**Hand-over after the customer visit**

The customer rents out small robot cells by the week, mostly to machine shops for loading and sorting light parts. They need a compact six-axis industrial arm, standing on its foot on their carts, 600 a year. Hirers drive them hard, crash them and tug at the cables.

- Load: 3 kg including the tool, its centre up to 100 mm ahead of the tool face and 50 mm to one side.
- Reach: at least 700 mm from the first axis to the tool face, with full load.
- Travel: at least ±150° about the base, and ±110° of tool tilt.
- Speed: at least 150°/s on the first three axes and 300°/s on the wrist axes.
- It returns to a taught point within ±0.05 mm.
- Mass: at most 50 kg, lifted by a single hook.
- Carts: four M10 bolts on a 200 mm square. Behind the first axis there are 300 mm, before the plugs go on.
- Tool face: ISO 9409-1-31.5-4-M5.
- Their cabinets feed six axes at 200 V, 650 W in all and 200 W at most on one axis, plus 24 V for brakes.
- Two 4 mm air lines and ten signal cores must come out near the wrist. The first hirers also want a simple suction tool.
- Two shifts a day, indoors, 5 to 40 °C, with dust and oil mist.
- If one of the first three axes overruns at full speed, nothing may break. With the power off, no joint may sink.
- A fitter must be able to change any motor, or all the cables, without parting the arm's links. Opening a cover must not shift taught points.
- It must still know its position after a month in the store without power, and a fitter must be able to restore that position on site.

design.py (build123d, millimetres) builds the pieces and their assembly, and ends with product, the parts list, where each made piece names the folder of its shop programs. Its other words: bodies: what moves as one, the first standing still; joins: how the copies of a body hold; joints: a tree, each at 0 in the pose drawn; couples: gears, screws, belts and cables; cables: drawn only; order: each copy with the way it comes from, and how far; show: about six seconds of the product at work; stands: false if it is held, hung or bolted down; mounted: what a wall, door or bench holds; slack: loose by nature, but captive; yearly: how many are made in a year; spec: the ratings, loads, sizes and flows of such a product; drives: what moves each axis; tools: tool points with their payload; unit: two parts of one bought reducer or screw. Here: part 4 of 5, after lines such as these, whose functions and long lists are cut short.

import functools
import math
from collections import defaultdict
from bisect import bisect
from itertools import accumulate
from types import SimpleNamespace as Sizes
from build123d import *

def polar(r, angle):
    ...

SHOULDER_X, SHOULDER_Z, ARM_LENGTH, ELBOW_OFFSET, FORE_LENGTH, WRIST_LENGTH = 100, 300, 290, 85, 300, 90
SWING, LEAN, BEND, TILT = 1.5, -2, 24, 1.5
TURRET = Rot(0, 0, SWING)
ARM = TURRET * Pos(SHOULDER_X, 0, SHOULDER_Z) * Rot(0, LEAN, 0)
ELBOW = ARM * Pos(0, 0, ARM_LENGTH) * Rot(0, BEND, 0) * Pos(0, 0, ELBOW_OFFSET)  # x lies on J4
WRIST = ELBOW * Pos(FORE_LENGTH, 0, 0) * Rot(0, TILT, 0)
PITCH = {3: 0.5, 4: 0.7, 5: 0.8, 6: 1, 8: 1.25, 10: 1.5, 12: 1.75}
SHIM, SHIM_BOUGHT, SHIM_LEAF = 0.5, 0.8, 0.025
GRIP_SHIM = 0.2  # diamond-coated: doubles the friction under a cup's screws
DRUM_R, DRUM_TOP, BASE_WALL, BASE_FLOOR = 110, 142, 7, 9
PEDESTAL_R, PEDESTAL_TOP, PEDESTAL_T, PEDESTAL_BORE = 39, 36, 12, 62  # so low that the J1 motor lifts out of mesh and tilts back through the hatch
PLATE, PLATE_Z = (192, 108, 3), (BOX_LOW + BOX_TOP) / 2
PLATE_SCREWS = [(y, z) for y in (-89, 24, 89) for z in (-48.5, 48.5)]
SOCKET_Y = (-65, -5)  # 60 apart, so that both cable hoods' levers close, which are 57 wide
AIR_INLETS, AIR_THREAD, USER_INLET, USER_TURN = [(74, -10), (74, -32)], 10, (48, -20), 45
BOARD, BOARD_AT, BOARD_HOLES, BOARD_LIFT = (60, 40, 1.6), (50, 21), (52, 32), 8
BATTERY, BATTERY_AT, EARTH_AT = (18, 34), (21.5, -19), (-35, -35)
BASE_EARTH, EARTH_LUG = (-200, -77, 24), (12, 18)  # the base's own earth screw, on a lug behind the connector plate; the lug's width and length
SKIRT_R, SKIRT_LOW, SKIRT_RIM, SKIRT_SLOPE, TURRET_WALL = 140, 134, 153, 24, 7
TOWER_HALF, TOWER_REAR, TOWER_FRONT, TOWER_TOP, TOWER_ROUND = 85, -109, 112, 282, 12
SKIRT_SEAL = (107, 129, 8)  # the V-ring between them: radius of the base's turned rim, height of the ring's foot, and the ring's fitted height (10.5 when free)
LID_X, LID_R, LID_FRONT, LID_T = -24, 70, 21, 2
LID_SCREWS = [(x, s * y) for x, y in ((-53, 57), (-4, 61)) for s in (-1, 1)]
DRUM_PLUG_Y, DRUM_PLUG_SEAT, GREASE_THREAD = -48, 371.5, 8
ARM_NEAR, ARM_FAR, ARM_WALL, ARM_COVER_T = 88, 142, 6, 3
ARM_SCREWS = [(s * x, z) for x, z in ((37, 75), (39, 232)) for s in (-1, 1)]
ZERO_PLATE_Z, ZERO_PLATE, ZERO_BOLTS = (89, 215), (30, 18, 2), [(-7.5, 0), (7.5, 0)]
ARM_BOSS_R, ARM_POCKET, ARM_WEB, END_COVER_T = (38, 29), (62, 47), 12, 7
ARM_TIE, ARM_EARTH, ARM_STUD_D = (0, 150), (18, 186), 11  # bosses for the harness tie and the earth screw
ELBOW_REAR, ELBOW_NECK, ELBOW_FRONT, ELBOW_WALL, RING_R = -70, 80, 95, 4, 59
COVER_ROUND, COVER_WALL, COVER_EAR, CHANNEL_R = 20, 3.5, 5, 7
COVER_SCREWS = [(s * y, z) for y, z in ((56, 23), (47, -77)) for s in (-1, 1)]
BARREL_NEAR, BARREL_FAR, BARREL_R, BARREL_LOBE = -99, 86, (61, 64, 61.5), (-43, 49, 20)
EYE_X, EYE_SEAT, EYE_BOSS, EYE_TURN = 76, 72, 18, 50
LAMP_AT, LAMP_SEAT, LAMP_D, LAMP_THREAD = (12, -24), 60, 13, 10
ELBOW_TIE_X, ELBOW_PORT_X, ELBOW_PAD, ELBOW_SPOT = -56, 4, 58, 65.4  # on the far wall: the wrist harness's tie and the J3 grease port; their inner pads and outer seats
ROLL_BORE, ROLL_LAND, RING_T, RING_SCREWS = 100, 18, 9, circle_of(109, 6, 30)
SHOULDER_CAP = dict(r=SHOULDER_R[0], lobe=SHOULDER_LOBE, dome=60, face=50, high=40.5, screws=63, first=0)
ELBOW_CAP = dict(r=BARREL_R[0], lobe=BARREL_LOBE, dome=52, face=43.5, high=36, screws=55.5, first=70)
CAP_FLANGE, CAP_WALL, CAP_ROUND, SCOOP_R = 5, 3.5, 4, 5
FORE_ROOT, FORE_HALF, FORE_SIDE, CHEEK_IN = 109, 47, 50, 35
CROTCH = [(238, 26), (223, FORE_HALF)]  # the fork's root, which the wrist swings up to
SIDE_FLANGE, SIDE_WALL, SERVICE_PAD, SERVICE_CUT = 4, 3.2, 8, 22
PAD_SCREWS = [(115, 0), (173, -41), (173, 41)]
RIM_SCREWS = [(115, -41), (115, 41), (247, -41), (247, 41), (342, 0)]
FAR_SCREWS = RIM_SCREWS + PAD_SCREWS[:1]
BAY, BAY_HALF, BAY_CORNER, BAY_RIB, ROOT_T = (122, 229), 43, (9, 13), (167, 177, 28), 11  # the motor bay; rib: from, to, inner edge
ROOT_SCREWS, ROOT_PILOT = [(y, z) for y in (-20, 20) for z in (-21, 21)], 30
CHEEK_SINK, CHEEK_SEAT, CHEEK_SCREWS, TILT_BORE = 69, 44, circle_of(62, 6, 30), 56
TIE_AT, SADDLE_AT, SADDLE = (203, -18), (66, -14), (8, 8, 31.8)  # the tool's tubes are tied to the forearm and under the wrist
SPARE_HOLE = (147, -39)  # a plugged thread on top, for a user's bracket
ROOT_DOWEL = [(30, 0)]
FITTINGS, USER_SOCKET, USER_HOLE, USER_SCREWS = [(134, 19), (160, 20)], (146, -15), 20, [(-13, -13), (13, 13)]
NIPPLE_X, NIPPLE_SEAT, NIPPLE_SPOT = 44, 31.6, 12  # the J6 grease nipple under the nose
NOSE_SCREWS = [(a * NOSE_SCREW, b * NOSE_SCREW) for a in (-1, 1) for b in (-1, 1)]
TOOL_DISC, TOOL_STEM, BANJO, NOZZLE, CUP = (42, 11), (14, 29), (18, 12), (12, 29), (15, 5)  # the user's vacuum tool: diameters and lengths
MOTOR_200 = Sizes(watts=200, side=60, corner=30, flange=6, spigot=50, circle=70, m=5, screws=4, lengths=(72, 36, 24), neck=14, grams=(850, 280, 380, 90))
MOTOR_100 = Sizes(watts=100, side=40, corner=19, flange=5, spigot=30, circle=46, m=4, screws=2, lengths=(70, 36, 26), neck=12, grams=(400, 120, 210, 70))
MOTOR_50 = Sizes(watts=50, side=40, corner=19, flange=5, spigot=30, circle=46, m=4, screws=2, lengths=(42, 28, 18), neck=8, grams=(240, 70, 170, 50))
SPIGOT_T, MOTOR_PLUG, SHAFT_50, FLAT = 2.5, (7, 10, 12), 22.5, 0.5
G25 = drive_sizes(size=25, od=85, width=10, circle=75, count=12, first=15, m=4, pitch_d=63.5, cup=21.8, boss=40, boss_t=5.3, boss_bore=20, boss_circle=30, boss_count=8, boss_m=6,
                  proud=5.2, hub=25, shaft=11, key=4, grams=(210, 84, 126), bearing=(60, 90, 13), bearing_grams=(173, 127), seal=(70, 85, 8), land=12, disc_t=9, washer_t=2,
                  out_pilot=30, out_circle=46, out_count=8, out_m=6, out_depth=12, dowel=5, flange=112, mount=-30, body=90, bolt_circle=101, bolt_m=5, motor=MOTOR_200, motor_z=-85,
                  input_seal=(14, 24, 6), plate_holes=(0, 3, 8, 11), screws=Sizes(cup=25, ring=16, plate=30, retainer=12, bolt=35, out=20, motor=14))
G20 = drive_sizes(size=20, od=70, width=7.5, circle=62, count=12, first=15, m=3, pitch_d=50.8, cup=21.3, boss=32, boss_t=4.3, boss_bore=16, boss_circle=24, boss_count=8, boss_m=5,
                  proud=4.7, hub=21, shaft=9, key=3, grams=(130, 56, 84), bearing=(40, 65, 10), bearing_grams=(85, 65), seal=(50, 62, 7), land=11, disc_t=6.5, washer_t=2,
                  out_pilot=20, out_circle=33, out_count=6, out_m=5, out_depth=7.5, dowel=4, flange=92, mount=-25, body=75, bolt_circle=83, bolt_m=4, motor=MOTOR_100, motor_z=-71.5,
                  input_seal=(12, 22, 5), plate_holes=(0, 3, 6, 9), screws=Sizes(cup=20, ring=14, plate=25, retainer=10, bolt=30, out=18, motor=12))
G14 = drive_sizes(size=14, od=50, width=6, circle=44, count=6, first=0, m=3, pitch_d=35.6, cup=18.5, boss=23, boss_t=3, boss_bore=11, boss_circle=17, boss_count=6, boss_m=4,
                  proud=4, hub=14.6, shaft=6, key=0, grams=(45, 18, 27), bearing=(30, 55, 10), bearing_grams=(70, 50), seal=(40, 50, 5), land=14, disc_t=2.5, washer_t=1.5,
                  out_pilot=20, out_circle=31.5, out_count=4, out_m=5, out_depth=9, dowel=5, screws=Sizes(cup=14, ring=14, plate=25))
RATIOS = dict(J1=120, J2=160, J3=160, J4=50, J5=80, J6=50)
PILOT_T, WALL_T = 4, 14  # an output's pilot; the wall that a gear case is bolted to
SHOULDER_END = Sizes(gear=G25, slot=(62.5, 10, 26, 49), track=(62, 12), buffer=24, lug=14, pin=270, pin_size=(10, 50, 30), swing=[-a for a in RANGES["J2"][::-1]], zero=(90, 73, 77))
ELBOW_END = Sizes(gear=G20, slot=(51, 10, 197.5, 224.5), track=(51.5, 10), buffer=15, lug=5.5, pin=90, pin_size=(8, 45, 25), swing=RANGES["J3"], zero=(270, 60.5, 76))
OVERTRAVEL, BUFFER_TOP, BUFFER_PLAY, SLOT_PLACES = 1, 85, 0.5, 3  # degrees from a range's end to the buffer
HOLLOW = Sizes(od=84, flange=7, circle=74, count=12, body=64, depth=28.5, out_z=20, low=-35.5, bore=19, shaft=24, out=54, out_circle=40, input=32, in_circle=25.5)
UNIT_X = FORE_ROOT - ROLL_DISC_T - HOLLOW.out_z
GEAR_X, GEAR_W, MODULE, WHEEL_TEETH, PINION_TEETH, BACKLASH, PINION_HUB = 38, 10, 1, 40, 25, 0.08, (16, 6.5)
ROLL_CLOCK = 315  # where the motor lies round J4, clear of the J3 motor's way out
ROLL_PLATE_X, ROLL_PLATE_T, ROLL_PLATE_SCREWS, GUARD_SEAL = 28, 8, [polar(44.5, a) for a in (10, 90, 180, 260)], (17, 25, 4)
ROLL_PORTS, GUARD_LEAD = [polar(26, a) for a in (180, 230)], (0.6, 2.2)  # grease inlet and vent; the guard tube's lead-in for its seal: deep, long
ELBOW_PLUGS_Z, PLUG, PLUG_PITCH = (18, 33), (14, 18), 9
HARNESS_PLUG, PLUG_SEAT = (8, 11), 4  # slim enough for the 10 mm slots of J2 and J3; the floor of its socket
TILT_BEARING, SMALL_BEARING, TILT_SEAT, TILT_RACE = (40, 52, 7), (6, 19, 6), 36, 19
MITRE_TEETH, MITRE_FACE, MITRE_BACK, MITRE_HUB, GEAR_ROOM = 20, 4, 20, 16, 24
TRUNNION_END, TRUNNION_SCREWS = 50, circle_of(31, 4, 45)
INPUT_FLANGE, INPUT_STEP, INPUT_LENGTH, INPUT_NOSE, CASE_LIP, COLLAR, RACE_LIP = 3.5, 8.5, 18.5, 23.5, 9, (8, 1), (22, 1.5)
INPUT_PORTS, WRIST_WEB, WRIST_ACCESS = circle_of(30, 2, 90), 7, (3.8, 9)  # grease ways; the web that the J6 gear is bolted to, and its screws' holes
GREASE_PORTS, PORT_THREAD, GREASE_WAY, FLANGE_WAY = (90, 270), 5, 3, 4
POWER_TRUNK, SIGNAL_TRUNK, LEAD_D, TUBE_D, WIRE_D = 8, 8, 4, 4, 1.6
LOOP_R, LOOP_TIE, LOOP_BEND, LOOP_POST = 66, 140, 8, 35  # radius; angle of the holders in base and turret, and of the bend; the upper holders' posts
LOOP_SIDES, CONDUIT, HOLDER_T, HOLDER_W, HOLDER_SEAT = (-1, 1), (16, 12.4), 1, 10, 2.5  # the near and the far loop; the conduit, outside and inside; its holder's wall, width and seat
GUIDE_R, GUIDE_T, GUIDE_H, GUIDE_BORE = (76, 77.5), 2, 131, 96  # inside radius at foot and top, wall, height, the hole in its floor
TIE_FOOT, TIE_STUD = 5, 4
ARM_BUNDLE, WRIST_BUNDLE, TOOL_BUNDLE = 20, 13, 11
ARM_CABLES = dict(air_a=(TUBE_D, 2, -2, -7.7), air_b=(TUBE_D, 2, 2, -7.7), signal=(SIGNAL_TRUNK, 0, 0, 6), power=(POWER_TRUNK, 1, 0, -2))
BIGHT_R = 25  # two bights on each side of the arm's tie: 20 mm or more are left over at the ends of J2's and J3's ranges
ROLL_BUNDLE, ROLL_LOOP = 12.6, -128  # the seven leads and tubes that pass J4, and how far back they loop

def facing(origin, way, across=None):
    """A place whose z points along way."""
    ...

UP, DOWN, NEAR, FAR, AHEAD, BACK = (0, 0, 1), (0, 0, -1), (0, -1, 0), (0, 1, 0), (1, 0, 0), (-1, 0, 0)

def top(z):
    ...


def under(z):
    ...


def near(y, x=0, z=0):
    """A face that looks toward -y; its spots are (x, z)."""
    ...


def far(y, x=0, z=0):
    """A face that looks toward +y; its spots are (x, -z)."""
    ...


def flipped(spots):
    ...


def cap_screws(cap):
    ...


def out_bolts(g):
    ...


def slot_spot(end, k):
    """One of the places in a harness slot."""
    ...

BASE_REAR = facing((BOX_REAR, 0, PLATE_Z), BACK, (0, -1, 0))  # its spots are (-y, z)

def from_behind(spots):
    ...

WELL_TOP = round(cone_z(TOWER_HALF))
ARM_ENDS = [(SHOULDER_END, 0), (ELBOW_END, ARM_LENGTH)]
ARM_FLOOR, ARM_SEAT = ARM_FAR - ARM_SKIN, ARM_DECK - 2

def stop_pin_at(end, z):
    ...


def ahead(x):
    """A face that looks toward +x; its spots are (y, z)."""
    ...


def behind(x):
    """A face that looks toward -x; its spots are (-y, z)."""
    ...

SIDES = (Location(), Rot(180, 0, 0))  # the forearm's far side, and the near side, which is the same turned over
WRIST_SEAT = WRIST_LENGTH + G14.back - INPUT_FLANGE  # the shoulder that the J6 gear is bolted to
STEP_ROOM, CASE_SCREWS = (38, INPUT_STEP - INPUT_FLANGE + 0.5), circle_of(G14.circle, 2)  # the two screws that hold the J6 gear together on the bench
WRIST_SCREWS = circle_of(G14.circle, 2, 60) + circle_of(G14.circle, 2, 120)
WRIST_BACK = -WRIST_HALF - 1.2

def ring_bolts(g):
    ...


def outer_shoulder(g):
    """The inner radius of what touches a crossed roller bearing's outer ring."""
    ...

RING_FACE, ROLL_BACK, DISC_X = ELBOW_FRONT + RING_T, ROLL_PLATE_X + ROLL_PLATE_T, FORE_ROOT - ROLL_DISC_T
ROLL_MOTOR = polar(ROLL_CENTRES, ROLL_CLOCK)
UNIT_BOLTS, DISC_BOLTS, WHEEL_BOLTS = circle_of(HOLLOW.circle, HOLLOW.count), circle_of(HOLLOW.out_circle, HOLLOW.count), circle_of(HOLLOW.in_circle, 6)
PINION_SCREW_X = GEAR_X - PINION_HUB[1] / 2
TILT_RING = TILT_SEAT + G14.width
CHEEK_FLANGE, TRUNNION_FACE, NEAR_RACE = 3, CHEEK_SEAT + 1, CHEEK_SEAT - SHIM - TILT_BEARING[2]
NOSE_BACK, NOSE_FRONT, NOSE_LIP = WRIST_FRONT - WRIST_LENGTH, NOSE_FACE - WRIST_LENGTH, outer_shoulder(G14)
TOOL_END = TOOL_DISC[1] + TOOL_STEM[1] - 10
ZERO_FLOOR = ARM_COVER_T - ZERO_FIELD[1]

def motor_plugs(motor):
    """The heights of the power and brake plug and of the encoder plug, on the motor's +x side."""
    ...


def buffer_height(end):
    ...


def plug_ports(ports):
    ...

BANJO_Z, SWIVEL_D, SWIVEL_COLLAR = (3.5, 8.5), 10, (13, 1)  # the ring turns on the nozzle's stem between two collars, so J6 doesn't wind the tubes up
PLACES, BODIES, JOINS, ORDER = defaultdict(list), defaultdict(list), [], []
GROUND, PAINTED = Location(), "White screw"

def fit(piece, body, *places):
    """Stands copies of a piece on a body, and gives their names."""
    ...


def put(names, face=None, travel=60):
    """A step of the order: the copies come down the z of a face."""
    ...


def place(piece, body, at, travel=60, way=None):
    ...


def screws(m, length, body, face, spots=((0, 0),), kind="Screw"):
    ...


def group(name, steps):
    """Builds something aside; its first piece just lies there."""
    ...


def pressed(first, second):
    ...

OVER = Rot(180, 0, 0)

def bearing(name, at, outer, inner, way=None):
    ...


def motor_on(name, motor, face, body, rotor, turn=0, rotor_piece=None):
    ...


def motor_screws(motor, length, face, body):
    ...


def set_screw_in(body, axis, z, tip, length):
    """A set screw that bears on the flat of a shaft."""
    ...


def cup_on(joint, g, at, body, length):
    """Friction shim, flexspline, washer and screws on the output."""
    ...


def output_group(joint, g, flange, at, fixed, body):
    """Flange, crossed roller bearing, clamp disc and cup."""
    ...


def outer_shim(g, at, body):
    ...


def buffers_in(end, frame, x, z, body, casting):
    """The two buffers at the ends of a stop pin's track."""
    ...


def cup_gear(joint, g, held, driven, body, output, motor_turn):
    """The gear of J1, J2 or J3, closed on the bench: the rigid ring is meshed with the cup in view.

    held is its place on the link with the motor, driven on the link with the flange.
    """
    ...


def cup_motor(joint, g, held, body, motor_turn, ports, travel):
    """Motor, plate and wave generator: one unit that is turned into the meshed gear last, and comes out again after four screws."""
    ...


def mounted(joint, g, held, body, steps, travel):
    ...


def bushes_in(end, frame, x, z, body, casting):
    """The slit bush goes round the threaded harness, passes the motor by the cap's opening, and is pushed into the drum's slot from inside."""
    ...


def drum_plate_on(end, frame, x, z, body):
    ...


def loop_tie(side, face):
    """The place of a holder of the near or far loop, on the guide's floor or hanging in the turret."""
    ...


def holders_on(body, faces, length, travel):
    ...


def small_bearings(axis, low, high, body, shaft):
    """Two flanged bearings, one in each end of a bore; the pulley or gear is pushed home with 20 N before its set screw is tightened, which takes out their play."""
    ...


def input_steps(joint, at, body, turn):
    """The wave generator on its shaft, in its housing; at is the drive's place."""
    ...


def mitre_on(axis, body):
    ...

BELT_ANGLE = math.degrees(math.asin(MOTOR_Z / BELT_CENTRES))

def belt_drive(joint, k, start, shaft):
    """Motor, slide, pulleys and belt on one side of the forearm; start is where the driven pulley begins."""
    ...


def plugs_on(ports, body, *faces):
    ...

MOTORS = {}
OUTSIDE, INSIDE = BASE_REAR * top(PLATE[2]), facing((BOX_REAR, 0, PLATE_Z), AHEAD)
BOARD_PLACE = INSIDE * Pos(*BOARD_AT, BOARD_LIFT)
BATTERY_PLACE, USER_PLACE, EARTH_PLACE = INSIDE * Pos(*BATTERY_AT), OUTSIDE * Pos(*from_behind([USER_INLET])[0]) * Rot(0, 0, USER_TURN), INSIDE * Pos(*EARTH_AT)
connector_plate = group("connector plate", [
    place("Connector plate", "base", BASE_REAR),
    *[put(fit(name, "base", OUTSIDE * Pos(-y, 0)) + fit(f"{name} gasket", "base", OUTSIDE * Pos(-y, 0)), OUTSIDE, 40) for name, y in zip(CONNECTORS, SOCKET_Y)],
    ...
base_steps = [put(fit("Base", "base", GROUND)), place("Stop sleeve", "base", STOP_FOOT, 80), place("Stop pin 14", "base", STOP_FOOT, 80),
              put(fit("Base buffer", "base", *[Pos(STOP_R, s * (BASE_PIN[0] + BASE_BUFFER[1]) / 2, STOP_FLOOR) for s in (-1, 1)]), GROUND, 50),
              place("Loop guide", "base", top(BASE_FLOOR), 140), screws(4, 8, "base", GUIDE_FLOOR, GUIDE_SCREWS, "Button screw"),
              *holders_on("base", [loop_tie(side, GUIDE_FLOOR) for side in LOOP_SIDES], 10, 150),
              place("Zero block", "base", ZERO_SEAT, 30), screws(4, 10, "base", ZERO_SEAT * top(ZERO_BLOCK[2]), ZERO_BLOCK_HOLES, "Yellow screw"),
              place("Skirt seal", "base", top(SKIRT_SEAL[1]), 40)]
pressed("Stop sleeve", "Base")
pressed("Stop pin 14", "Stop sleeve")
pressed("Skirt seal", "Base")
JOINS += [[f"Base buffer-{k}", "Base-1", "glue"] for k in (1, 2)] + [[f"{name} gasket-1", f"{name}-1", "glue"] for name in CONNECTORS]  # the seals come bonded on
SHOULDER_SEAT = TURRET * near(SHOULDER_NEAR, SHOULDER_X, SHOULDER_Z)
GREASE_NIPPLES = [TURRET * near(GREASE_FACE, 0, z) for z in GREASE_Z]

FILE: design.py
DRUM_PLUG = TURRET * Pos(SHOULDER_X, DRUM_PLUG_Y, DRUM_PLUG_SEAT)
J1_HELD, J2_HELD, J3_HELD = TURRET * under(PEDESTAL_TOP), TURRET * far(ARM_NEAR, SHOULDER_X, SHOULDER_Z), ELBOW * far(ARM_NEAR, 0, -ELBOW_OFFSET)
MOTOR_TURNS = dict(J1=180, J2=120, J3=210)  # the plugs face the hatch and the caps' lobes
POSTS = [TURRET * loop_tie(side, under(WELL_TOP - TURRET_WALL)) for side in LOOP_SIDES]
turret = group("turret", [
    place("Turret", "turret", TURRET), put(fit("Tie post", "turret", *POSTS), POSTS[0], 90),
    *holders_on("turret", [at * top(LOOP_POST) for at in POSTS], 8, 80),
    *mounted("J1", G25, J1_HELD, "turret", cup_gear("J1", G25, J1_HELD, under(PEDESTAL_TOP), "turret", "base", MOTOR_TURNS["J1"])
             + cup_motor("J1", G25, J1_HELD, "turret", MOTOR_TURNS["J1"], ["Grease union"] * 2, 40), 260),
    *mounted("J2", G25, J2_HELD, "turret", cup_gear("J2", G25, J2_HELD, ARM * far(ARM_NEAR), "turret", "lower arm", MOTOR_TURNS["J2"]), 80),
    *buffers_in(SHOULDER_END, TURRET, SHOULDER_X, SHOULDER_Z, "turret", "Turret"), *cup_motor("J2", G25, J2_HELD, "turret", MOTOR_TURNS["J2"], ["Grease union", "Grease plug"], 160),
    put(fit("Grease port", "turret", *GREASE_NIPPLES), GREASE_NIPPLES[0], 30), place("Drum grease port", "turret", DRUM_PLUG, 30)])
turret_steps = [put(turret, GROUND, 130), screws(G25.out_m, G25.screws.out, "base", under(PEDESTAL_TOP - PEDESTAL_T), out_bolts(G25))]

# ---- lower arm
ARM_FACE = ARM * near(ARM_NEAR)
lower_arm = [place("Lower arm", "lower arm", ARM)]
for end, z in ARM_ENDS:
    lower_arm.append(place(f"Stop pin {end.pin_size[0]}", "lower arm", ARM_FACE * Pos(*tuple(stop_pin_at(end, z))[:2], -end.pin_size[2]), 30))
    pressed(f"Stop pin {end.pin_size[0]}", "Lower arm")
lower_arm.append(place(f"Tie mount {ARM_BUNDLE}", "lower arm", ARM * near(ARM_SEAT, *ARM_TIE), 40))
arm_steps = [put(group("lower arm", lower_arm), ARM * far(0), 60), screws(G25.out_m, G25.screws.out, "lower arm", ARM * far(ARM_NEAR + ARM_WEB), out_bolts(G25))]

# ---- elbow with the J3 and J4 drives
ROLL = ELBOW * ahead(0)
UNIT = ROLL * top(UNIT_X)
ROLL_MOTOR_FACE = ROLL * Pos(*ROLL_MOTOR, ROLL_PLATE_X) * Rot(0, 0, ROLL_CLOCK - 135)
PINION_AXIS = ROLL * Pos(*ROLL_MOTOR) * Rot(0, 0, ROLL_CLOCK - 180 + 180 / PINION_TEETH)
ELBOW_PLUGS = [ELBOW * behind(ROLL_PLATE_X) * Pos(0, z) for z in ELBOW_PLUGS_Z]

roll_gear = group("J4 gear", [
    place("Roll housing", "elbow", ROLL), put(fit("J4 reducer housing", "elbow", UNIT) + fit("J4 reducer output", "forearm", UNIT) + fit("J4 reducer input", "J4 input", UNIT), UNIT, 80),
    screws(3, 16, "elbow", UNIT * top(HOLLOW.flange), UNIT_BOLTS), place("Roll wheel", "J4 input", ROLL, 30, ROLL * OVER), screws(3, 8, "J4 input", ROLL * under(GEAR_X + 3), WHEEL_BOLTS),
    put(group("J4 plate", [place("Roll plate", "elbow", ROLL), place("Guard seal", "elbow", ROLL * top(ROLL_BACK - 3), 20)]), ROLL * OVER, 30),
    screws(4, 16, "elbow", ROLL * under(ROLL_PLATE_X), flipped(ROLL_PLATE_SCREWS)),
    put(fit("Grease plug", "elbow", *[ROLL * under(ROLL_PLATE_X) * Pos(*spot) for spot in flipped(ROLL_PORTS)]), ROLL * OVER, 20),
    put(group("J4 disc", [place("Roll disc", "forearm", ROLL), place("Guard tube", "forearm", ROLL, 100), place("Guard liner", "forearm", ROLL, 100),
                          place("Dowel 4x12", "forearm", ROLL * Pos(*ROOT_DOWEL[0], FORE_ROOT - 5), 20)]), ROLL, 100),
    screws(3, 8, "forearm", ROLL * top(FORE_ROOT - 3.5), DISC_BOLTS)])
pressed("Dowel 4x12", "Roll disc")
pressed("Guard seal", "Roll plate")
pressed("Guard liner", "Guard tube")
pressed("Guard tube", "Roll disc")
ELBOW_TIE, ELBOW_PORT = ELBOW * near(ELBOW_PAD, ELBOW_TIE_X), ELBOW * far(ELBOW_SPOT, ELBOW_PORT_X)
roll_motor = group("J4 motor", [motor_on("J4", MOTOR_50, ROLL_MOTOR_FACE, "elbow", "J4 rotor", 180 / PINION_TEETH - 45), place("Roll pinion", "J4 rotor", PINION_AXIS, 30),
                                set_screw_in("J4 rotor", PINION_AXIS, PINION_SCREW_X, MOTOR_50.neck / 2 - FLAT, 4)])
elbow = group("elbow", [
    place("Elbow housing", "elbow", ELBOW),
    *mounted("J3", G20, J3_HELD, "elbow", cup_gear("J3", G20, J3_HELD, ARM * far(ARM_NEAR, 0, ARM_LENGTH), "elbow", "lower arm", MOTOR_TURNS["J3"]), 70),
    *buffers_in(ELBOW_END, ELBOW, 0, -ELBOW_OFFSET, "elbow", "Elbow housing"), place("Drum grease port", "elbow", ELBOW_PORT, 30),
    put(roll_gear, ROLL, 100), screws(4, 16, "elbow", ROLL * top(RING_FACE), RING_SCREWS),
    put(roll_motor, ROLL * OVER, 140), motor_screws(MOTOR_50, 12, ROLL_MOTOR_FACE, "elbow"), *plugs_on(6, "elbow", *ELBOW_PLUGS), place(f"Tie mount {WRIST_BUNDLE}", "elbow", ELBOW_TIE, 7),
    *cup_motor("J3", G20, J3_HELD, "elbow", MOTOR_TURNS["J3"], ["Grease union", "Grease plug"], 160),
    place("Servo lamp", "elbow", ELBOW * Pos(*LAMP_AT, LAMP_SEAT), 30), place("Eye bolt", "elbow", ELBOW * Pos(EYE_X, 0, EYE_SEAT) * Rot(0, 0, EYE_TURN), 30)])
elbow_steps = [put(elbow, ARM_FACE, 60), screws(G20.out_m, G20.screws.out, "lower arm", ARM * far(ARM_NEAR + ARM_WEB, 0, ARM_LENGTH), out_bolts(G20))]

# ---- wrist
FLANGE = WRIST * ahead(WRIST_LENGTH)
PINION_TURN = BELT_ANGLE + TILT
MITRE_TURN = 180 / MITRE_TEETH - PINION_TURN
TRUNNION, CROSS_AXIS = WRIST * near(0), WRIST * near(0) * Rot(0, 0, PINION_TURN)
flange_input = group("J6 input", input_steps("J6", FLANGE, "wrist", MITRE_TURN) + mitre_on(WRIST * ahead(0) * Rot(0, 0, MITRE_TURN), "J6 input"))
flange_gear = group("J6 gear", [
    place("Flange case", "wrist", FLANGE), outer_shim(G14, FLANGE, "wrist"), put(output_group("J6", G14, "Tool flange", FLANGE, "wrist", "flange"), FLANGE, 40),
    place("J6 circular spline", "wrist", FLANGE, 30, FLANGE * OVER), put(flange_input, FLANGE * OVER, 30), screws(3, G14.screws.ring, "wrist", WRIST * behind(WRIST_SEAT), CASE_SCREWS)])
wrist = group("wrist", [
    place("Wrist body", "wrist", WRIST), bearing("Tilt bearing", WRIST * far(TILT_RACE), "wrist", "forearm"), put(flange_gear, FLANGE, 90),
    screws(3, G14.screws.plate, "wrist", WRIST * behind(WRIST_SEAT - WRIST_WEB), WRIST_SCREWS), screws(PORT_THREAD, 5, "wrist", WRIST * behind(WRIST_BACK + 0.5), kind="Set screw"),
    place("Nose plate", "wrist", FLANGE, 30), screws(4, 10, "wrist", FLANGE * top(NOSE_FRONT - 4), NOSE_SCREWS), place("Output seal 40", "wrist", FLANGE * under(NOSE_FRONT), 20, FLANGE),
    place("Grease nipple", "wrist", WRIST * Pos(NIPPLE_X, 0) * under(-NIPPLE_SEAT), 20)])
pressed("Output seal 40", "Nose plate")
trunnion = group("trunnion", [place("Trunnion", "wrist", TRUNNION), *small_bearings(TRUNNION, MITRE_BACK + SHIM, TRUNNION_END, "wrist", "J6 pinion"),
                              place("Pinion shaft", "J6 pinion", CROSS_AXIS, 70), *mitre_on(CROSS_AXIS, "J6 pinion")])

# ---- forearm with the J5 drive and both belts
FAR_SIDE, NEAR_SIDE = (ELBOW * side for side in SIDES)
TILT_HELD, TILT_DRIVEN = ELBOW * near(TILT_SEAT + G14.seat, FORE_LENGTH), WRIST * near(TILT_SEAT + G14.seat)
CHEEKS = [side * far(0, FORE_LENGTH) for side in (FAR_SIDE, NEAR_SIDE)]
TIE_MOUNT = ELBOW * Pos(*TIE_AT, FORE_HALF)
# with its covers off, the finished forearm comes off J4 after four screws that an angled key reaches in the bay
forearm_steps = [
    put(group("forearm", [place("Forearm", "forearm", ELBOW), place("Roll bush", "forearm", ROLL * top(FORE_ROOT + PILOT_T + 1), 30, ROLL * OVER)]), ROLL, 40),
    screws(5, 18, "forearm", ROLL * top(FORE_ROOT + ROOT_T), ROOT_SCREWS),
    screws(8, 8, "forearm", ROLL * top(CROTCH[0][0] - 0.5), ROOT_SCREWS, "Set screw"), put(wrist, ROLL, 100),
    put(trunnion, TRUNNION, 70), screws(3, 16, "wrist", TRUNNION * top(TRUNNION_FACE - 4), TRUNNION_SCREWS), bearing("Tilt bearing", CHEEKS[1] * top(NEAR_RACE), "forearm", "wrist"),
    place("Tilt shim", "forearm", CHEEKS[1] * top(CHEEK_SEAT - SHIM - SHIM_LEAF), 30), place("Bearing cap", "forearm", CHEEKS[1] * top(CHEEK_SEAT), 30),
    screws(3, 10, "forearm", CHEEKS[1] * top(CHEEK_SEAT + CHEEK_FLANGE), CHEEK_SCREWS),
    *cup_on("J5", G14, TILT_DRIVEN, "wrist", 10), place("Tilt case", "forearm", CHEEKS[0], 50), screws(3, 10, "forearm", CHEEKS[0] * top(CHEEK_SEAT + CHEEK_FLANGE), CHEEK_SCREWS),
    place("J5 circular spline", "forearm", TILT_HELD, 30, CHEEKS[0]), put(group("J5 input", input_steps("J5", TILT_HELD, "forearm", -BELT_ANGLE)), CHEEKS[0], 40),
    screws(3, G14.screws.ring, "forearm", CHEEKS[0] * top(TILT_RING + INPUT_FLANGE), ring_bolts(G14)),
    screws(4, 4, "forearm", CHEEKS[0] * top(TILT_RING + INPUT_STEP), INPUT_PORTS, "Set screw"),
    *belt_drive("J5", 0, TILT_RING + INPUT_LENGTH, "J5 input"), *belt_drive("J6", 1, TRUNNION_END, "J6 pinion")]
pressed("Roll bush", "Forearm")

# ---- harness: with the links joined, the made-up loom is threaded from the base's box upward, plug by plug; then come its bushes, plugs, earth screws and the arm's cover
ARM_BOND, BASE_BOND = ARM * near(ARM_SEAT, *ARM_EARTH) * Rot(0, 0, 180), facing(BASE_EARTH, BACK, (0, -1, 0))
ZERO_PLATES = [ARM_FACE * Pos(0, z, ZERO_FLOOR) * Rot(0, 0, turn) for z, turn in zip(ZERO_PLATE_Z, (180, 0))]
harness_steps = [
    *bushes_in(SHOULDER_END, TURRET, SHOULDER_X, SHOULDER_Z, "turret", "Turret"), *bushes_in(ELBOW_END, ELBOW, 0, -ELBOW_OFFSET, "elbow", "Elbow housing"),
    put(fit("Harness plug", "elbow", *[block * Pos(x, 0, PLUG_SEAT) for block in ELBOW_PLUGS for x in plug_ports(6)]), ELBOW_PLUGS[0], 20),
    place("Earth terminal", "base", BASE_BOND, 40), screws(4, 8, "base", BASE_BOND * top(0.8)),
    place("Earth terminal", "lower arm", ARM_BOND, 40), screws(4, 8, "lower arm", ARM_BOND * top(0.8)),
    place("Arm cover", "lower arm", ARM_FACE, 240), screws(5, 10, "lower arm", ARM_FACE * top(ARM_COVER_T), ARM_SCREWS, PAINTED),
    *drum_plate_on(SHOULDER_END, TURRET, SHOULDER_X, SHOULDER_Z, "turret"), *drum_plate_on(ELBOW_END, ELBOW, 0, -ELBOW_OFFSET, "elbow")]
for at in ZERO_PLATES:
    harness_steps += [place("Zero plate", "lower arm", at, 20), put(fit("Yellow washer M4", "lower arm", *[at * Pos(*spot, ZERO_PLATE[2]) for spot in ZERO_BOLTS]), at, 20),
                      screws(4, 5, "lower arm", at * top(ZERO_PLATE[2] + 0.8), ZERO_BOLTS, "Yellow screw")]

# ---- covers and the tool
NEAR_COVER, FAR_COVER = (side * Pos(0, -FORE_SIDE, 0) for side in (FAR_SIDE, NEAR_SIDE))
SERVICE = NEAR_COVER * near(-SERVICE_PAD)
ELBOW_SEAT = ELBOW * near(BARREL_NEAR, 0, -ELBOW_OFFSET)
near_cover = group("near cover", [
    place("Near cover", "forearm", NEAR_COVER), put(fit("Air outlet", "forearm", *[SERVICE * Pos(*spot) for spot in FITTINGS]), SERVICE, 30),
    place("User socket", "forearm", SERVICE * Pos(*USER_SOCKET), 30), screws(3, 8, "forearm", SERVICE * Pos(*USER_SOCKET, 2), USER_SCREWS),
    place("User socket cap", "forearm", SERVICE * Pos(*USER_SOCKET), 30)])
cover_steps = [
    put(connector_plate, BASE_REAR, 60), screws(4, 10, "base", OUTSIDE, from_behind(PLATE_SCREWS)),
    place("Turret lid", "turret", TURRET * top(TOWER_TOP), 20), screws(4, 8, "turret", TURRET * top(TOWER_TOP + LID_T), LID_SCREWS, "Button screw"),
    place("Shoulder cap", "turret", SHOULDER_SEAT), screws(4, 12, "turret", SHOULDER_SEAT * top(CAP_FLANGE - 0.5), cap_screws(SHOULDER_CAP), PAINTED),
    place("Elbow cap", "elbow", ELBOW_SEAT), screws(4, 12, "elbow", ELBOW_SEAT * top(CAP_FLANGE - 0.5), cap_screws(ELBOW_CAP), PAINTED),
    place("Rear cover", "elbow", ELBOW, 40, ROLL * OVER), screws(4, 12, "elbow", ELBOW * behind(ELBOW_REAR - COVER_EAR), COVER_SCREWS, PAINTED),
    *[place(f"End cover {d}", "lower arm", ARM * far(ARM_FAR, 0, z), 20) for d, (_, z) in zip(ARM_POCKET, ARM_ENDS)],
    put(near_cover, SERVICE, 40), screws(4, 10, "forearm", NEAR_COVER * near(-SIDE_FLANGE), RIM_SCREWS, PAINTED), screws(4, 14, "forearm", SERVICE, PAD_SCREWS, PAINTED),
    place("Far cover", "forearm", FAR_COVER, 40, CHEEKS[0]), screws(4, 10, "forearm", FAR_COVER * near(-SIDE_FLANGE), FAR_SCREWS, PAINTED)]
for d in ARM_POCKET:
    pressed(f"End cover {d}", "Lower arm")
BANJO_AT = FLANGE * top(TOOL_END)
tool_steps = [place("Tool stem", "flange", FLANGE, 20), screws(5, 12, "flange", FLANGE * top(TOOL_DISC[1] - 6), out_bolts(G14)),
              put(fit("Vacuum nozzle", "flange", BANJO_AT * top(BANJO[1])) + fit("Hose banjo", "swivel", BANJO_AT), BANJO_AT, 20),
              place("Suction cup", "flange", BANJO_AT * top(BANJO[1] + NOZZLE[1]), 20), place("Blanking plug", "forearm", ELBOW * Pos(*SPARE_HOLE, FORE_HALF), 20),
              place(f"Tie mount {TOOL_BUNDLE}", "forearm", TIE_MOUNT, 20), place("Tie saddle", "wrist", WRIST, 20, WRIST * OVER)]
JOINS += [["Suction cup-1", "Vacuum nozzle-1", "snap"], ["Tie saddle-1", "Wrist body-1", "glue"]]
ORDER += base_steps + turret_steps + arm_steps + elbow_steps + forearm_steps + harness_steps + cover_steps + tool_steps


# ================================================================ cables and tubes
BEND_R = 8  # the widest bend, in diameters
LOOP_LEAD, RISER_R = 31, 27  # from a loop's lower holder to the corner before it; the bend after its upper one
SHEATH, SCREENED, AIR_A, AIR_B = "black rubber", "dark grey plastic", "#8a9a50 plastic", "black plastic"
FRAMES = {"base": GROUND, "turret": TURRET, "lower arm": ARM, "elbow": ELBOW, "forearm": ELBOW, "wrist": WRIST, "flange": WRIST}


def via(body, *points):
    """Corners of a cable's way, in a link's own frame."""
    return [(body, (FRAMES[body] * Pos(*point)).position) for point in points]


def out_of(body, mouth, straight):
    return [(body, mouth.position), (body, (mouth * top(straight)).position)]


def into(body, mouth, straight):
    return out_of(body, mouth, straight)[::-1]


def cable(d, finish, *stretches):
    """A cable along straight runs between corners, each corner rounded as widely as its two runs allow."""
    bodies, points = zip(*[corner for stretch in stretches for corner in stretch])
    runs = [b - a for a, b in zip(points, points[1:])]
    turns = [0, *(math.tan(math.radians(a.get_angle(b)) / 2) for a, b in zip(runs, runs[1:])), 0]
    spots = [(bodies[0], points[0], runs[0])]
    for k in range(1, len(runs)):
        reach = turns[k] * min(BEND_R * d, *(runs[i].length / (turns[i] + turns[i + 1] + 1e-6) for i in (k - 1, k)))
        spots += [(bodies[k], points[k] + run.normalized() * (way * reach), run) for way, run in ((-1, runs[k - 1]), (1, runs[k]))]
    spots.append((bodies[-1], points[-1], runs[-1]))
    kept = [spots[0]]
    for spot in spots[1:-1]:
        if min((spot[1] - other[1]).length for other in (kept[-1], spots[-1])) > 0.75 * d:
            kept.append(spot)
    return {"d": d, "finish": finish, "through": [[body, [round(v, 2) for v in at], [round(v, 4) for v in way.normalized()]] for body, at, way in [*kept, spots[-1]]]}


def round_hub(r, first, last, count):
    """The corners of a way that follows a circle from one angle to another."""
    step = (last - first) / count
    return [polar(r / math.cos(math.radians(step / 2)), first + step * (k + 0.5)) for k in range(count)]


LOOP_LOW, LOOP_HIGH = BASE_FLOOR + GUIDE_T + TIE_FOOT + CONDUIT[0] / 2, WELL_TOP - TURRET_WALL - LOOP_POST - TIE_FOOT - CONDUIT[0] / 2
IN_CONDUIT = dict(signal=(2.2, 0), air_a=(-3.5, -2.05), air_b=(-3.5, 2.05))  # places in the far conduit; the near one holds the power trunk


def on_loop(side, r, angle, z, corners):
    """Corners (along, up) from a place on the cylinder that a loop runs on."""
    return [(*polar(r, side * (angle + math.degrees(along / LOOP_R))), z + up) for along, up in corners]


def rolling_loop(side, out=0, inner=0):
    """Round J1: from a holder on the guide's floor, through a bend that rolls at half the turret's speed, to a holder under the turret.

    Each run is 89 degrees long at zero, and gives up 85 at an end of the range. out, inner: the cable's place in its conduit.
    """
    r, roll = LOOP_R + out, (LOOP_HIGH - LOOP_LOW) / 2
    start = LOOP_BEND + math.degrees(roll / LOOP_R)
    run = [polar(r, side * LOOP_TIE), *round_hub(r, side * LOOP_TIE, side * start, 5)]
    bend = on_loop(side, r, start, LOOP_LOW + roll, round_hub(roll - inner, 270, 90, 8))
    return via("base", *[(*at, LOOP_LOW + inner) for at in run], *bend[:4]) + via("turret", *bend[4:], *[(*at, LOOP_HIGH - inner) for at in run[::-1]])


def round_j1(side, out=0, inner=0):
    """Into a loop, through it, and up the turret's well; the riser keeps to the loop's circle, so it turns clear of the guide."""
    r = LOOP_R + out
    lead = Vector(*polar(r, side * LOOP_TIE), LOOP_LOW + inner) + Vector(*polar(LOOP_LEAD, side * (LOOP_TIE + 90)))
    riser = on_loop(side, r, LOOP_TIE, LOOP_HIGH + RISER_R, [*round_hub(RISER_R + inner, 270, 360, 3), (RISER_R + inner, WELL_TOP - LOOP_HIGH - RISER_R)])
    return via("base", tuple(lead)) + rolling_loop(side, out, inner) + via("turret", *riser)


ARM_MIDDLE = ARM_SEAT - TIE_FOOT - ARM_BUNDLE / 2


def up_the_arm(name):
    """Through the J2 slot, in free bights to the tie, and in free bights to the J3 slot; no line wraps a hub."""
    d, k, across, deep = ARM_CABLES[name]
    y, slots, bights = ARM_MIDDLE + deep, [], []
    for end, x, z, out in ((SHOULDER_END, SHOULDER_X, SHOULDER_Z, across), (ELBOW_END, 0, -ELBOW_OFFSET, -across)):
        u, v = (w * (1 + out / end.slot[0]) for w in slot_spot(end, k))
        slots.append([(x + u, at, z + v) for at in (ARM_NEAR + end.gear.mount - WALL_T - 5 * d, y - 3.1 * d, y)])
    for n, side in zip((-3, -1, 1, 3), (-1, 1, -1, 1)):
        r = BIGHT_R + side * across
        bights += [(side * r, y, ARM_TIE[1] + n * BIGHT_R + way * r) for way in (-1, 1)]
    return via("turret", *slots[0]) + via("lower arm", (14, *bights[0][1:]), *bights, (across - 29, *bights[-1][1:])) + via("elbow", *slots[1][::-1])


def spare_turn(y, first, last, low, high, step):
    """A turn of spare length in the base's box, so that the connector plate can be laid aside with the harness on."""
    return via("base", (last, y, low + 18), (last, y + step, high), (first, y + 2 * step, high), (first, y + 3 * step, low))


def through_j4(k):
    """From the elbow's tie in a free loop under the rear cover, and along the guard tube to the bush that holds it in the forearm; six lie round the seventh.

    J4's twist spreads over the 340 mm between tie and bush.
    """
    y, z = polar((ROLL_BUNDLE - LEAD_D) / 2 * (k < 6), 60 * k)
    tie = ELBOW_PAD - TIE_FOOT - WRIST_BUNDLE / 2 - y
    return (via("elbow", (ELBOW_TIE_X + 22, tie, z), (ROLL_LOOP + y, tie, z), (ROLL_LOOP + y, y, z), (ROLL_PLATE_X, y, z))
            + via("forearm", (FORE_ROOT + ROOT_T, y, z), (FORE_ROOT + ROOT_T + 15, y, z)))


def tied(across):
    """A tool tube's way through the tie on the forearm."""
    return [(TIE_AT[0] + along, TIE_AT[1] + across, FORE_HALF + TIE_FOOT + TOOL_BUNDLE / 2) for along in (-9, 0, 45 - across)]


def under_wrist(across):
    return [(SADDLE_AT[0] + along, SADDLE_AT[1] + across, -SADDLE[2] - 10) for along in (-20, 10)]


def motor_plug(joint, k):
    """The mouth of a motor's power and brake plug (0) or of its encoder plug (1)."""
    motor = MOTORS[joint].motor
    return MOTORS[joint].face * facing((motor.side / 2 + MOTOR_PLUG[0], 0, motor_plugs(motor)[k]), AHEAD)


def elbow_port(row, k):
    return ELBOW_PLUGS[1 - row] * Pos(plug_ports(6)[k], 0, PLUG[1])


def base_pin(k, z):
    return INSIDE * Pos(SOCKET_Y[k], z, 12 - PLATE[2])


POWER, SIGNAL = 0, 1
INLETS = [INSIDE * Pos(*spot, 10 - PLATE[2]) for spot in AIR_INLETS]
OUTLETS, OUTLET_BACKS = [SERVICE * Pos(*spot, 12) for spot in FITTINGS], [SERVICE * Pos(*spot) * under(-10) for spot in FITTINGS]
UNIONS = [at * top(12) for at in PLACES["Grease union"]]

BANJO_PORTS = [BANJO_AT * facing((0, -BANJO[0] / 2 - 4, z), NEAR) for z in BANJO_Z]
LAMP_BACK, PACK_TOP = ELBOW * Pos(*LAMP_AT) * under(LAMP_SEAT - 14), BATTERY_PLACE * top(BATTERY[0])
BOARD_PLUGS = {"pack": (17, -11), "spare": (3, -11), "encoders": (-18, 0)}
BOARD_MOUTHS = {name: BOARD_PLACE * Pos(*spot, BOARD[2] + 7) for name, spot in BOARD_PLUGS.items()}

# Supply, all from the controller's cabinet, whose emergency stop cuts the amplifiers and lets the brakes fall in:
#   motors     200 V three-phase from six amplifiers, fused in the cabinet; J1, J2 2.1 A (6.5 peak) on 0.3 mm2, J3 0.9 A (2.8) and J4, J5, J6 0.6 A (2) on 0.2 mm2
#   brakes     24 V, 0.3 A each, a pair of cores in each motor's lead; the servo lamp hangs on the brakes' rail
#   encoders   5 V, 0.15 A each, with a serial pair; 3.6 V from the battery board keeps their turn counts with the power off
# Power connector (pins; 32 of 42 poles: 18 phases, 6 brake pairs, lamp) -> power trunk -> branches to J1, J2, J3 and J4 -> elbow block (J5, J6, lamp).
# Signal connector (sockets, coded the other way; 30 of 42 poles: 6 x supply pair, serial pair and screen) -> signal trunk -> branches to J1, J2, J3 and J4 -> elbow block (J5, J6).
# Base's user socket (10 poles) -> a screened lead of its own in the signal trunk's sleeve -> elbow block -> forearm's user socket.
# Trunks and leads are loose thin-wall ETFE cores in greased braid, so they twist and flex core by core: a motor lead is six of 1.0, an encoder lead six of 0.7, the user lead ten of 0.85.
# The trunks come made up and tested, on their inserts. Every tail ends in a keyed plug 8 x 11, and the tails differ in length, so the plugs pass the wells and
# the 10 mm slots one at a time; the slit conduits and bushes go on after. To renew the loom, the caps and covers come off, and the links stay joined.
# The wrist leads are a second loom, plugged into the same blocks; they pass J4 with their crimped contacts bare, and the plug shells are clipped on after.
# The earth pin is wired to a stud on the connector plate and, with slack to lay that aside, to one on the base; each motor's earth core earths the link that carries it, and the trunk's earth core the lower arm.
# The trunks: a spare turn in the box, a rolling loop round J1, under the J2 motor, up the arm and across the elbow
TRUNKS = [
    cable(POWER_TRUNK, SHEATH, out_of("base", base_pin(POWER, 0), 30), spare_turn(SOCKET_Y[POWER], -186, -124, 20, 100, 6), round_j1(-1),
          via("turret", (-64, -18, 212), (-40, -60, 212), (0, -60, 212), (62, -52, 216), (93, -39, 243), (154, -16, 273)), up_the_arm("power"),
          via("elbow", (-46, -27, -100), (-63, -50, -33), (-56, -24, 29)), into("elbow", elbow_port(POWER, 5), 40)),
    cable(SIGNAL_TRUNK, SCREENED, out_of("base", base_pin(SIGNAL, 0), 30), spare_turn(SOCKET_Y[SIGNAL], -186, -124, 20, 100, 6), round_j1(1, *IN_CONDUIT["signal"]),
          via("turret", (-82, 24, 222), (-78, -46, 222), (0, -53, 221), (62, -42, 224), (96, -25, 245), (156, -3, 264)), up_the_arm("signal"),
          via("elbow", (-51, -15, -88), (-74, -29, -30), (-56, -24, 18)), into("elbow", elbow_port(SIGNAL, 5), 36))]


def fork(trunk, place, straight):
    """The trunk's spot nearest to a place, and the straight run from there along the trunk."""
    (_, point), = place
    k = min(range(len(trunk["through"])), key=lambda i: (Vector(trunk["through"][i][1]) - point).length)
    body, at, way = trunk["through"][k]
    return k, [(body, Vector(at) + Vector(way) * by) for by in sorted((0, straight))]


def branch(d, finish, trunk, place, straight, *stretches):
    """A lead that runs in a trunk's sleeve from the base to a place, and leaves it there."""
    k, start = fork(trunk, place, straight)
    lead = cable(d, finish, start, *stretches)
    return lead | {"through": trunk["through"][:k] + lead["through"]}


def joining(d, finish, trunk, place, straight, *stretches):
    """A lead that enters a trunk's sleeve at a place, and stays in it to its end."""
    k, end = fork(trunk, place, -straight)
    lead = cable(d, finish, *stretches, end)
    return lead | {"through": lead["through"] + trunk["through"][k + 1:]}


CABLES = [
    *TRUNKS,
    *[cable(CONDUIT[0], "black plastic", rolling_loop(side)) for side in LOOP_SIDES],  # slit corrugated polyurethane conduit, of the highly flexible kind for robots
    joining(LEAD_D, SCREENED, TRUNKS[SIGNAL], via("base", (-98, 18, 22)), 22, out_of("base", USER_PLACE * under(-SERVICE_PAD - 2), 30), spare_turn(48, -186, -140, 24, 84, -5), via("base", (-146, 30, 24))),
    # J1 to J4: power with brake, and encoder
    branch(LEAD_D, SHEATH, TRUNKS[POWER], via("turret", (-63, -19, 176)), 40, via("turret", (-70, 8, 216)), into("turret", motor_plug("J1", POWER), 24)),
    branch(LEAD_D, SCREENED, TRUNKS[SIGNAL], via("turret", (-68, 20, 183)), 24, via("turret", (-80, 34, 242)), into("turret", motor_plug("J1", SIGNAL), 26)),
    branch(LEAD_D, SHEATH, TRUNKS[POWER], via("turret", (7, -57, 212)), 26, via("turret", (58, -63, 226)), into("turret", motor_plug("J2", POWER), 20)),
    branch(LEAD_D, SCREENED, TRUNKS[SIGNAL], via("turret", (9, -49, 221)), 16, via("turret", (48, -60, 244), (56, -85, 252), (62, -114, 250)), into("turret", motor_plug("J2", SIGNAL), 15)),
    branch(LEAD_D, SHEATH, TRUNKS[POWER], via("elbow", (-57, -42, -55)), 30, via("elbow", (-38, -54, -20), (-32, -62, -44)), into("elbow", motor_plug("J3", POWER), 26)),
    branch(LEAD_D, SCREENED, TRUNKS[SIGNAL], via("elbow", (-57, -19, -72)), 22, via("elbow", (-46, -40, -36), (-44, -80, -38), (-46, -102, -48)), into("elbow", motor_plug("J3", SIGNAL), 18)),
    branch(LEAD_D, SHEATH, TRUNKS[POWER], via("elbow", (-57, -42, -55)), 26, via("elbow", (-36, -40, -12)), into("elbow", motor_plug("J4", POWER), 30)),
    branch(LEAD_D, SCREENED, TRUNKS[SIGNAL], via("elbow", (-57, -19, -72)), 30, into("elbow", motor_plug("J4", SIGNAL), 26)),
    # each trunk's three last tails end at its block; from there, the lamp
    *[branch(LEAD_D, finish, TRUNKS[row], via("elbow", fork_at), 12, into("elbow", elbow_port(row, k), straight))
      for row, finish, fork_at in ((POWER, SHEATH, (-58, -33, 7)), (SIGNAL, SCREENED, (-67, -27, -12))) for k, straight in ((4, 36), (3, 30))],
    cable(WIRE_D, "red plastic", out_of("elbow", elbow_port(POWER, 2) * Pos(0, 2), 12), via("elbow", (-6, -6, 46), (-2, -24, 40)), into("elbow", LAMP_BACK * Pos(-2, 0), 4.5)),
    cable(WIRE_D, "blue plastic", out_of("elbow", elbow_port(POWER, 2) * Pos(0, -2), 17), via("elbow", (-11, -8, 44), (-4, -32, 42), (14, -36, 41)), into("elbow", LAMP_BACK * Pos(2, 0), 4.5)),
    # J5, J6 and the user socket, whose lead has slack to lay the near cover aside
    cable(LEAD_D, SHEATH, out_of("elbow", elbow_port(POWER, 0), 18), through_j4(2), into("forearm", motor_plug("J5", POWER), 18)),
    cable(LEAD_D, SHEATH, out_of("elbow", elbow_port(POWER, 1), 22), through_j4(1), into("forearm", motor_plug("J6", POWER), 12)),
    cable(LEAD_D, SCREENED, out_of("elbow", elbow_port(SIGNAL, 0), 14), through_j4(3), via("forearm", (160, -24, -2)), into("forearm", motor_plug("J5", SIGNAL), 12)),
    cable(LEAD_D, SCREENED, out_of("elbow", elbow_port(SIGNAL, 2), 24), through_j4(0), into("forearm", motor_plug("J6", SIGNAL), 22)),
    cable(LEAD_D, SCREENED, out_of("elbow", elbow_port(SIGNAL, 1), 19), through_j4(6), via("forearm", (157, 47, -6), (140, 44, -36)),
          into("forearm", SERVICE * Pos(*USER_SOCKET) * under(-SERVICE_PAD - 2), 30)),
    # air, from the base to the forearm, with the same slack at both ends
    cable(TUBE_D, AIR_A, out_of("base", INLETS[0], 25), spare_turn(70, -188, -144, 15, 80, -4), via("base", (-130, 30, 15), (-96, 4, 15)), round_j1(1, *IN_CONDUIT["air_a"]),
          via("turret", (-64, 22, 228), (-72, -46, 232), (-30, -71, 210), (4, -69, 206), (60, -58, 208), (84, -50, 242), (150, -29, 262), (158, -7, 322)), up_the_arm("air_a"),
          via("elbow", (-38, 17, -115), (-41, 28, -65), (-28, 44, -46), (-17, 49, -4)), through_j4(4), via("forearm", (162, 27, -12), (140, 53, 31)), into("forearm", OUTLET_BACKS[0], 30)),
    cable(TUBE_D, AIR_B, out_of("base", INLETS[1], 20), spare_turn(76, -182, -140, 20, 76, 2), via("base", (-140, 56, 28), (-102, 10, 36)), round_j1(1, *IN_CONDUIT["air_b"]),
          via("turret", (-62, 15, 224), (-67, -42, 234), (-28, -68, 222), (0, -70, 220), (56, -66, 220), (80, -55, 243), (150, -35, 262), (156, -24, 325)), up_the_arm("air_b"),
          via("elbow", (-32, -3, -95), (-26, 6, -52), (-22, 47, -40), (-9, 44, -4)), through_j4(5), via("forearm", (160, 41, -28), (159, 40, 39)), into("forearm", OUTLET_BACKS[1], 30)),
    # grease, from the ports to the J1, J2 and J3 reducers; the gears are only topped up, and the air leaves by J1's second port or the plug in the output flange
    cable(TUBE_D, "white plastic", out_of("turret", GREASE_NIPPLES[0] * under(-12), 18), via("turret", (48, -44, 192), (50, 46, 196), (8, 64, 200)), into("turret", UNIONS[0], 56)),
    cable(TUBE_D, "white plastic", out_of("turret", GREASE_NIPPLES[1] * under(-12), 14), via("turret", (-14, -42, 234)), into("turret", UNIONS[1], 70)),
    cable(TUBE_D, "white plastic", out_of("turret", DRUM_PLUG * under(-12), 14), via("turret", (74, -46, 338)), into("turret", UNIONS[2], 24)),
    cable(TUBE_D, "white plastic", out_of("elbow", ELBOW_PORT * under(-12), 14), via("elbow", (4, 14, 10), (4, -22, 13)), into("elbow", UNIONS[3], 24)),
    # battery, and earth
    cable(WIRE_D, "red plastic", out_of("base", PACK_TOP * Pos(-2, 0), 12), into("base", BOARD_MOUTHS["pack"] * Pos(-1.25, 0), 13)),
    cable(WIRE_D, "blue plastic", out_of("base", PACK_TOP * Pos(2, 0), 12), into("base", BOARD_MOUTHS["pack"] * Pos(1.25, 0), 13)),
    cable(WIRE_D, "red plastic", out_of("base", BOARD_MOUTHS["encoders"] * Pos(0, 1.25), 14), into("base", base_pin(SIGNAL, 22), 18)),
    cable(WIRE_D, "blue plastic", out_of("base", BOARD_MOUTHS["encoders"] * Pos(0, -1.25), 14), into("base", base_pin(SIGNAL, 16), 18)),
    cable(WIRE_D, "#8fae2a plastic", out_of("base", base_pin(POWER, -12), 12), via("base", (-206, -37, 54)), into("base", EARTH_PLACE * facing((0, 12, 2), FAR), 14)),
    cable(WIRE_D, "#8fae2a plastic", out_of("base", base_pin(POWER, -18), 12), via("base", (-186, -73, 40), (-136, -75, 40), (-136, -77, 94)), into("base", BASE_BOND * facing((0, 12, 2), FAR), 58)),
    branch(WIRE_D, "#8fae2a plastic", TRUNKS[POWER], via("lower arm", (ARM_TIE[0], ARM_MIDDLE, ARM_TIE[1])), 21, into("lower arm", ARM_BOND * facing((0, 12, 2), FAR), 12)),
    # the user's two tubes to the vacuum tool: tied on the forearm, down its far side, and tied under the wrist; so tied, they meet the fork at 116 degrees down, and a user of this tool limits J5 to 110 there
    cable(TUBE_D, AIR_A, out_of("forearm", OUTLETS[0], 15), via("forearm", (151, -82, 34), (166, -56, 62), (179, -22, 63), *tied(2.1), (278, 40, 58), (290, 87, 53), (310, 87, -53)),
          via("wrist", (26, 30, -52), *under_wrist(2.1), (110, -4, -69), (134, 2, -52)), into("swivel", BANJO_PORTS[0], 20)),
    cable(TUBE_D, AIR_B, out_of("forearm", OUTLETS[1], 14), via("forearm", (157, -82, 46), (172, -56, 65), (183, -26, 64), *tied(-2.1), (283, 40, 58), (295, 91, 53), (305, 91, -53)),
          via("wrist", (21, 28, -52), *under_wrist(-2.1), (112, -8, -69), (137, -2, -50)), into("swivel", BANJO_PORTS[1], 20)),
    cable(WIRE_D, "white plastic", via("wrist", *[(SADDLE_AT[0], SADDLE_AT[1] + y, -SADDLE[2] - z) for y, z in ((-4, 0), (-6.5, 16), (6.5, 16), (4, 0))])),
]

# ================================================================ the pieces' data
WHITE, YELLOW_ZINC = "#e9e5df paint", "#b49a4a zinc"
CAST_AL = "aluminium A356"  # the foundry delivers it aged to T6
BAR_AL, HARD_AL, SHEET_AL, C45, S235 = "aluminium 6061-T6", "aluminium 7075-T6", "aluminium 5052-H32", "steel C45", "mild steel S235"


def made(material, finish, *names):
    return {name: {"folder": name.lower().replace(" ", "_"), "material": material, "finish": finish} for name in names}


def bought(name, material, finish, grams, *threads, **more):
    return {"bought": name, "material": material, "finish": finish, "grams": grams, **({"threads": list(threads)} if threads else {}), **more}


def laminated(bore, outside):
    name = f"laminated shim ring {bore:g} x {outside} x {SHIM_BOUGHT} in leaves of {SHIM_LEAF}, peeled to {SHIM + SHIM_LEAF}"
    return bought(name, "stainless steel", "stainless steel", round((outside**2 - bore**2) / 310, 1))


def thread(male, m, start, end, pitch=None):
    return {"male": male, "d": m, "pitch": pitch or PITCH[m], "from": list(start), "to": list(end)}


def stud(m, length):
    return thread(True, m, (0, 0, 0), (0, 0, -length))


PIECES = {
    **made("cast iron", WHITE, "Base"),
    **made(CAST_AL, WHITE, "Turret", "Shoulder cap", "Lower arm", "Elbow housing", "Elbow cap", "Rear cover", "Forearm", "Near cover", "Far cover", "Wrist body"),
    **made(SHEET_AL, WHITE, "Turret lid", "Arm cover", "Zero plate", "Drum plate"),
    **made(BAR_AL, WHITE, "Roll housing"),
    **made(BAR_AL, "aluminium", "Motor plate 25", "Motor plate 20", "Roll plate", "Input housing", "Flange case", "Tool stem"),
    **made(BAR_AL, "black paint", "Nose plate"),
    **made(HARD_AL, "aluminium", "Gear case 20", "Bearing retainer 20", "Roll disc", "Tilt case", "Trunnion"),
    **made(C45, "blackened steel", "Output flange 25", "Output flange 20", "Gear case 25", "Bearing retainer 25"),
    **made(C45, "nickel", "Tool flange"),
    **made(C45, "bright steel", "Clamp disc 25", "Clamp disc 20", "Clamp disc 14", "Roll wheel", "Roll pinion", "Input shaft", "Pinion shaft"),  # in grease, or under a sealed cover
    **made(S235, "zinc steel", "Cup washer 25", "Cup washer 20", "Cup washer 14", "Motor slide"),
    **made(SHEET_AL, "aluminium", "Bearing cap"),
    **made(S235, YELLOW_ZINC, "Connector plate", "Zero block"),
    **made("stainless steel 304", "stainless steel", "Guard tube"),
    **made("FR4", "green", "Battery board"),
    **made("PP", "white plastic", "Loop guide"),
}
for motor in (MOTOR_200, MOTOR_100, MOTOR_50):
    g = {200: G25, 100: G20}.get(motor.watts)
    shaft = f"keyed shaft {g.shaft}" if g else f"sealed shaft {motor.neck} with flat"
    name = f"AC servo motor {motor.watts} W 200 V, 3000 rpm rated, 6000 at most, {motor.side} square, {shaft}, with 24 V brake and absolute encoder"
    tip = [thread(False, g.key, (0, 0, g.seat - g.motor_z - 0.5), (0, 0, g.seat - g.motor_z - 9.5))] if g else []
    for part, material, finish, grams in zip(("stator", "rotor", "brake", "encoder"), ("aluminium", "steel", "steel", "PBT-GF30"), ("black paint", "bright steel", "grey steel", "#8a1c1c plastic"), motor.grams):
        PIECES[f"Motor {motor.watts} W {part}"] = bought(name, material, finish, grams, *(tip if part == "rotor" else []))
for joint, g, torque in (("J1", G25, 67), ("J2", G25, 87), ("J3", G20, 40), ("J5", G14, 7.8), ("J6", G14, 5.4)):
    name = f"strain wave reducer, {'high-torque ' * (joint == 'J2')}cup set size {g.size}, {RATIOS[joint]} to 1, {torque} N m, self-centring Oldham hub bored {g.shaft} with {'keyway' if g.key else 'set screw'}"
    hub = [] if g.key else [thread(False, 3, (g.hub / 2, 0, g.back - g.proud / 2), (g.shaft / 2, 0, g.back - g.proud / 2))]
    PIECES[f"{joint} circular spline"] = bought(name, "cast iron", "grey steel", g.grams[0])
    PIECES[f"{joint} flexspline"] = bought(name, "alloy steel", "bright steel", g.grams[1])
    PIECES[f"{joint} wave generator"] = bought(name, "bearing steel", "bright steel", g.grams[2], *hub)
# it shares one grease room with the spur stage, which the slow guard seal closes, so its input needs no lip seals
name = "strain wave reducer, light hollow unit 17 with aluminium housing and open input (0.06 N m to start), 50 to 1, 16 N m, bore 19"
PIECES["J4 reducer housing"] = bought(name, "alloy steel", "grey steel", 470)
PIECES["J4 reducer output"] = bought(name, "bearing steel", "bright steel", 200, *[thread(False, 3, (x, y, HOLLOW.out_z), (x, y, HOLLOW.out_z - 5)) for x, y in DISC_BOLTS])
PIECES["J4 reducer input"] = bought(name, "alloy steel", "bright steel", 120, *[thread(False, 3, (x, y, HOLLOW.low), (x, y, HOLLOW.low + 5)) for x, y in WHEEL_BOLTS])
for piece, kind, size, grams in [*[(f"Crossed roller {g.bearing[0]}", "crossed roller bearing", g.bearing, g.bearing_grams) for g in (G25, G20, G14)],
                                 ("Tilt bearing", "sealed thin section ball bearing", TILT_BEARING, (19, 15)), ("Input bearing", "sealed flanged ball bearing F626", SMALL_BEARING, (6, 3))]:
    for side, mass in zip(("outer", "inner"), grams):
        PIECES[f"{piece} {side} ring"] = bought("{} {} x {} x {}".format(kind, *size), "bearing steel", "ground steel", mass)
for piece, size in [*[(f"Output seal {g.seal[0]}", g.seal) for g in (G25, G20, G14)], *[(f"Input seal {g.input_seal[0]}", g.input_seal) for g in (G25, G20)], ("Guard seal", GUARD_SEAL)]:
    PIECES[piece] = bought("rotary shaft seal {} x {} x {}, type A, nbr".format(*size), "rubber", "black rubber", round((size[1] ** 2 - size[0] ** 2) * size[2] / 600))
for g in (G25, G20, G14):
    PIECES[f"Friction shim {g.size}"] = bought(f"diamond-coated friction shim {g.boss_bore} x {g.boss} x {GRIP_SHIM}, {g.boss_count} holes", "steel", "nickel", round(g.boss**2 / 1200, 1))
    for side, bore, outside in (("Inner", g.bearing[0], g.seal[0]), ("Outer", 2 * outer_shoulder(g), g.bearing[1])):
        PIECES[f"{side} shim {g.bearing[0]}"] = laminated(bore, outside)
PIECES["Skirt seal"] = bought(f"V-ring seal, slim type L, for a {2 * SKIRT_SEAL[0]} shaft, nbr", "rubber", "black rubber", 40)
for end in (SHOULDER_END, ELBOW_END):
    name = f"slit rubber bush for two {POWER_TRUNK} cables and two {TUBE_D} tubes, cut from {WALL_T} nbr plate for a {end.slot[1]} slot on radius {end.slot[0]:g}"
    PIECES[f"Slot bush {end.gear.size}"] = bought(name, "rubber", "black rubber", 4)
    size = (end.track[1] - 2 * BUFFER_PLAY, buffer_height(end), end.buffer)
    PIECES[f"Stop buffer {end.gear.size}"] = bought("polyurethane buffer strip {:g} x {} x {}, 92 Shore A".format(*size), "rubber", "black rubber", round(math.prod(size) / 870))
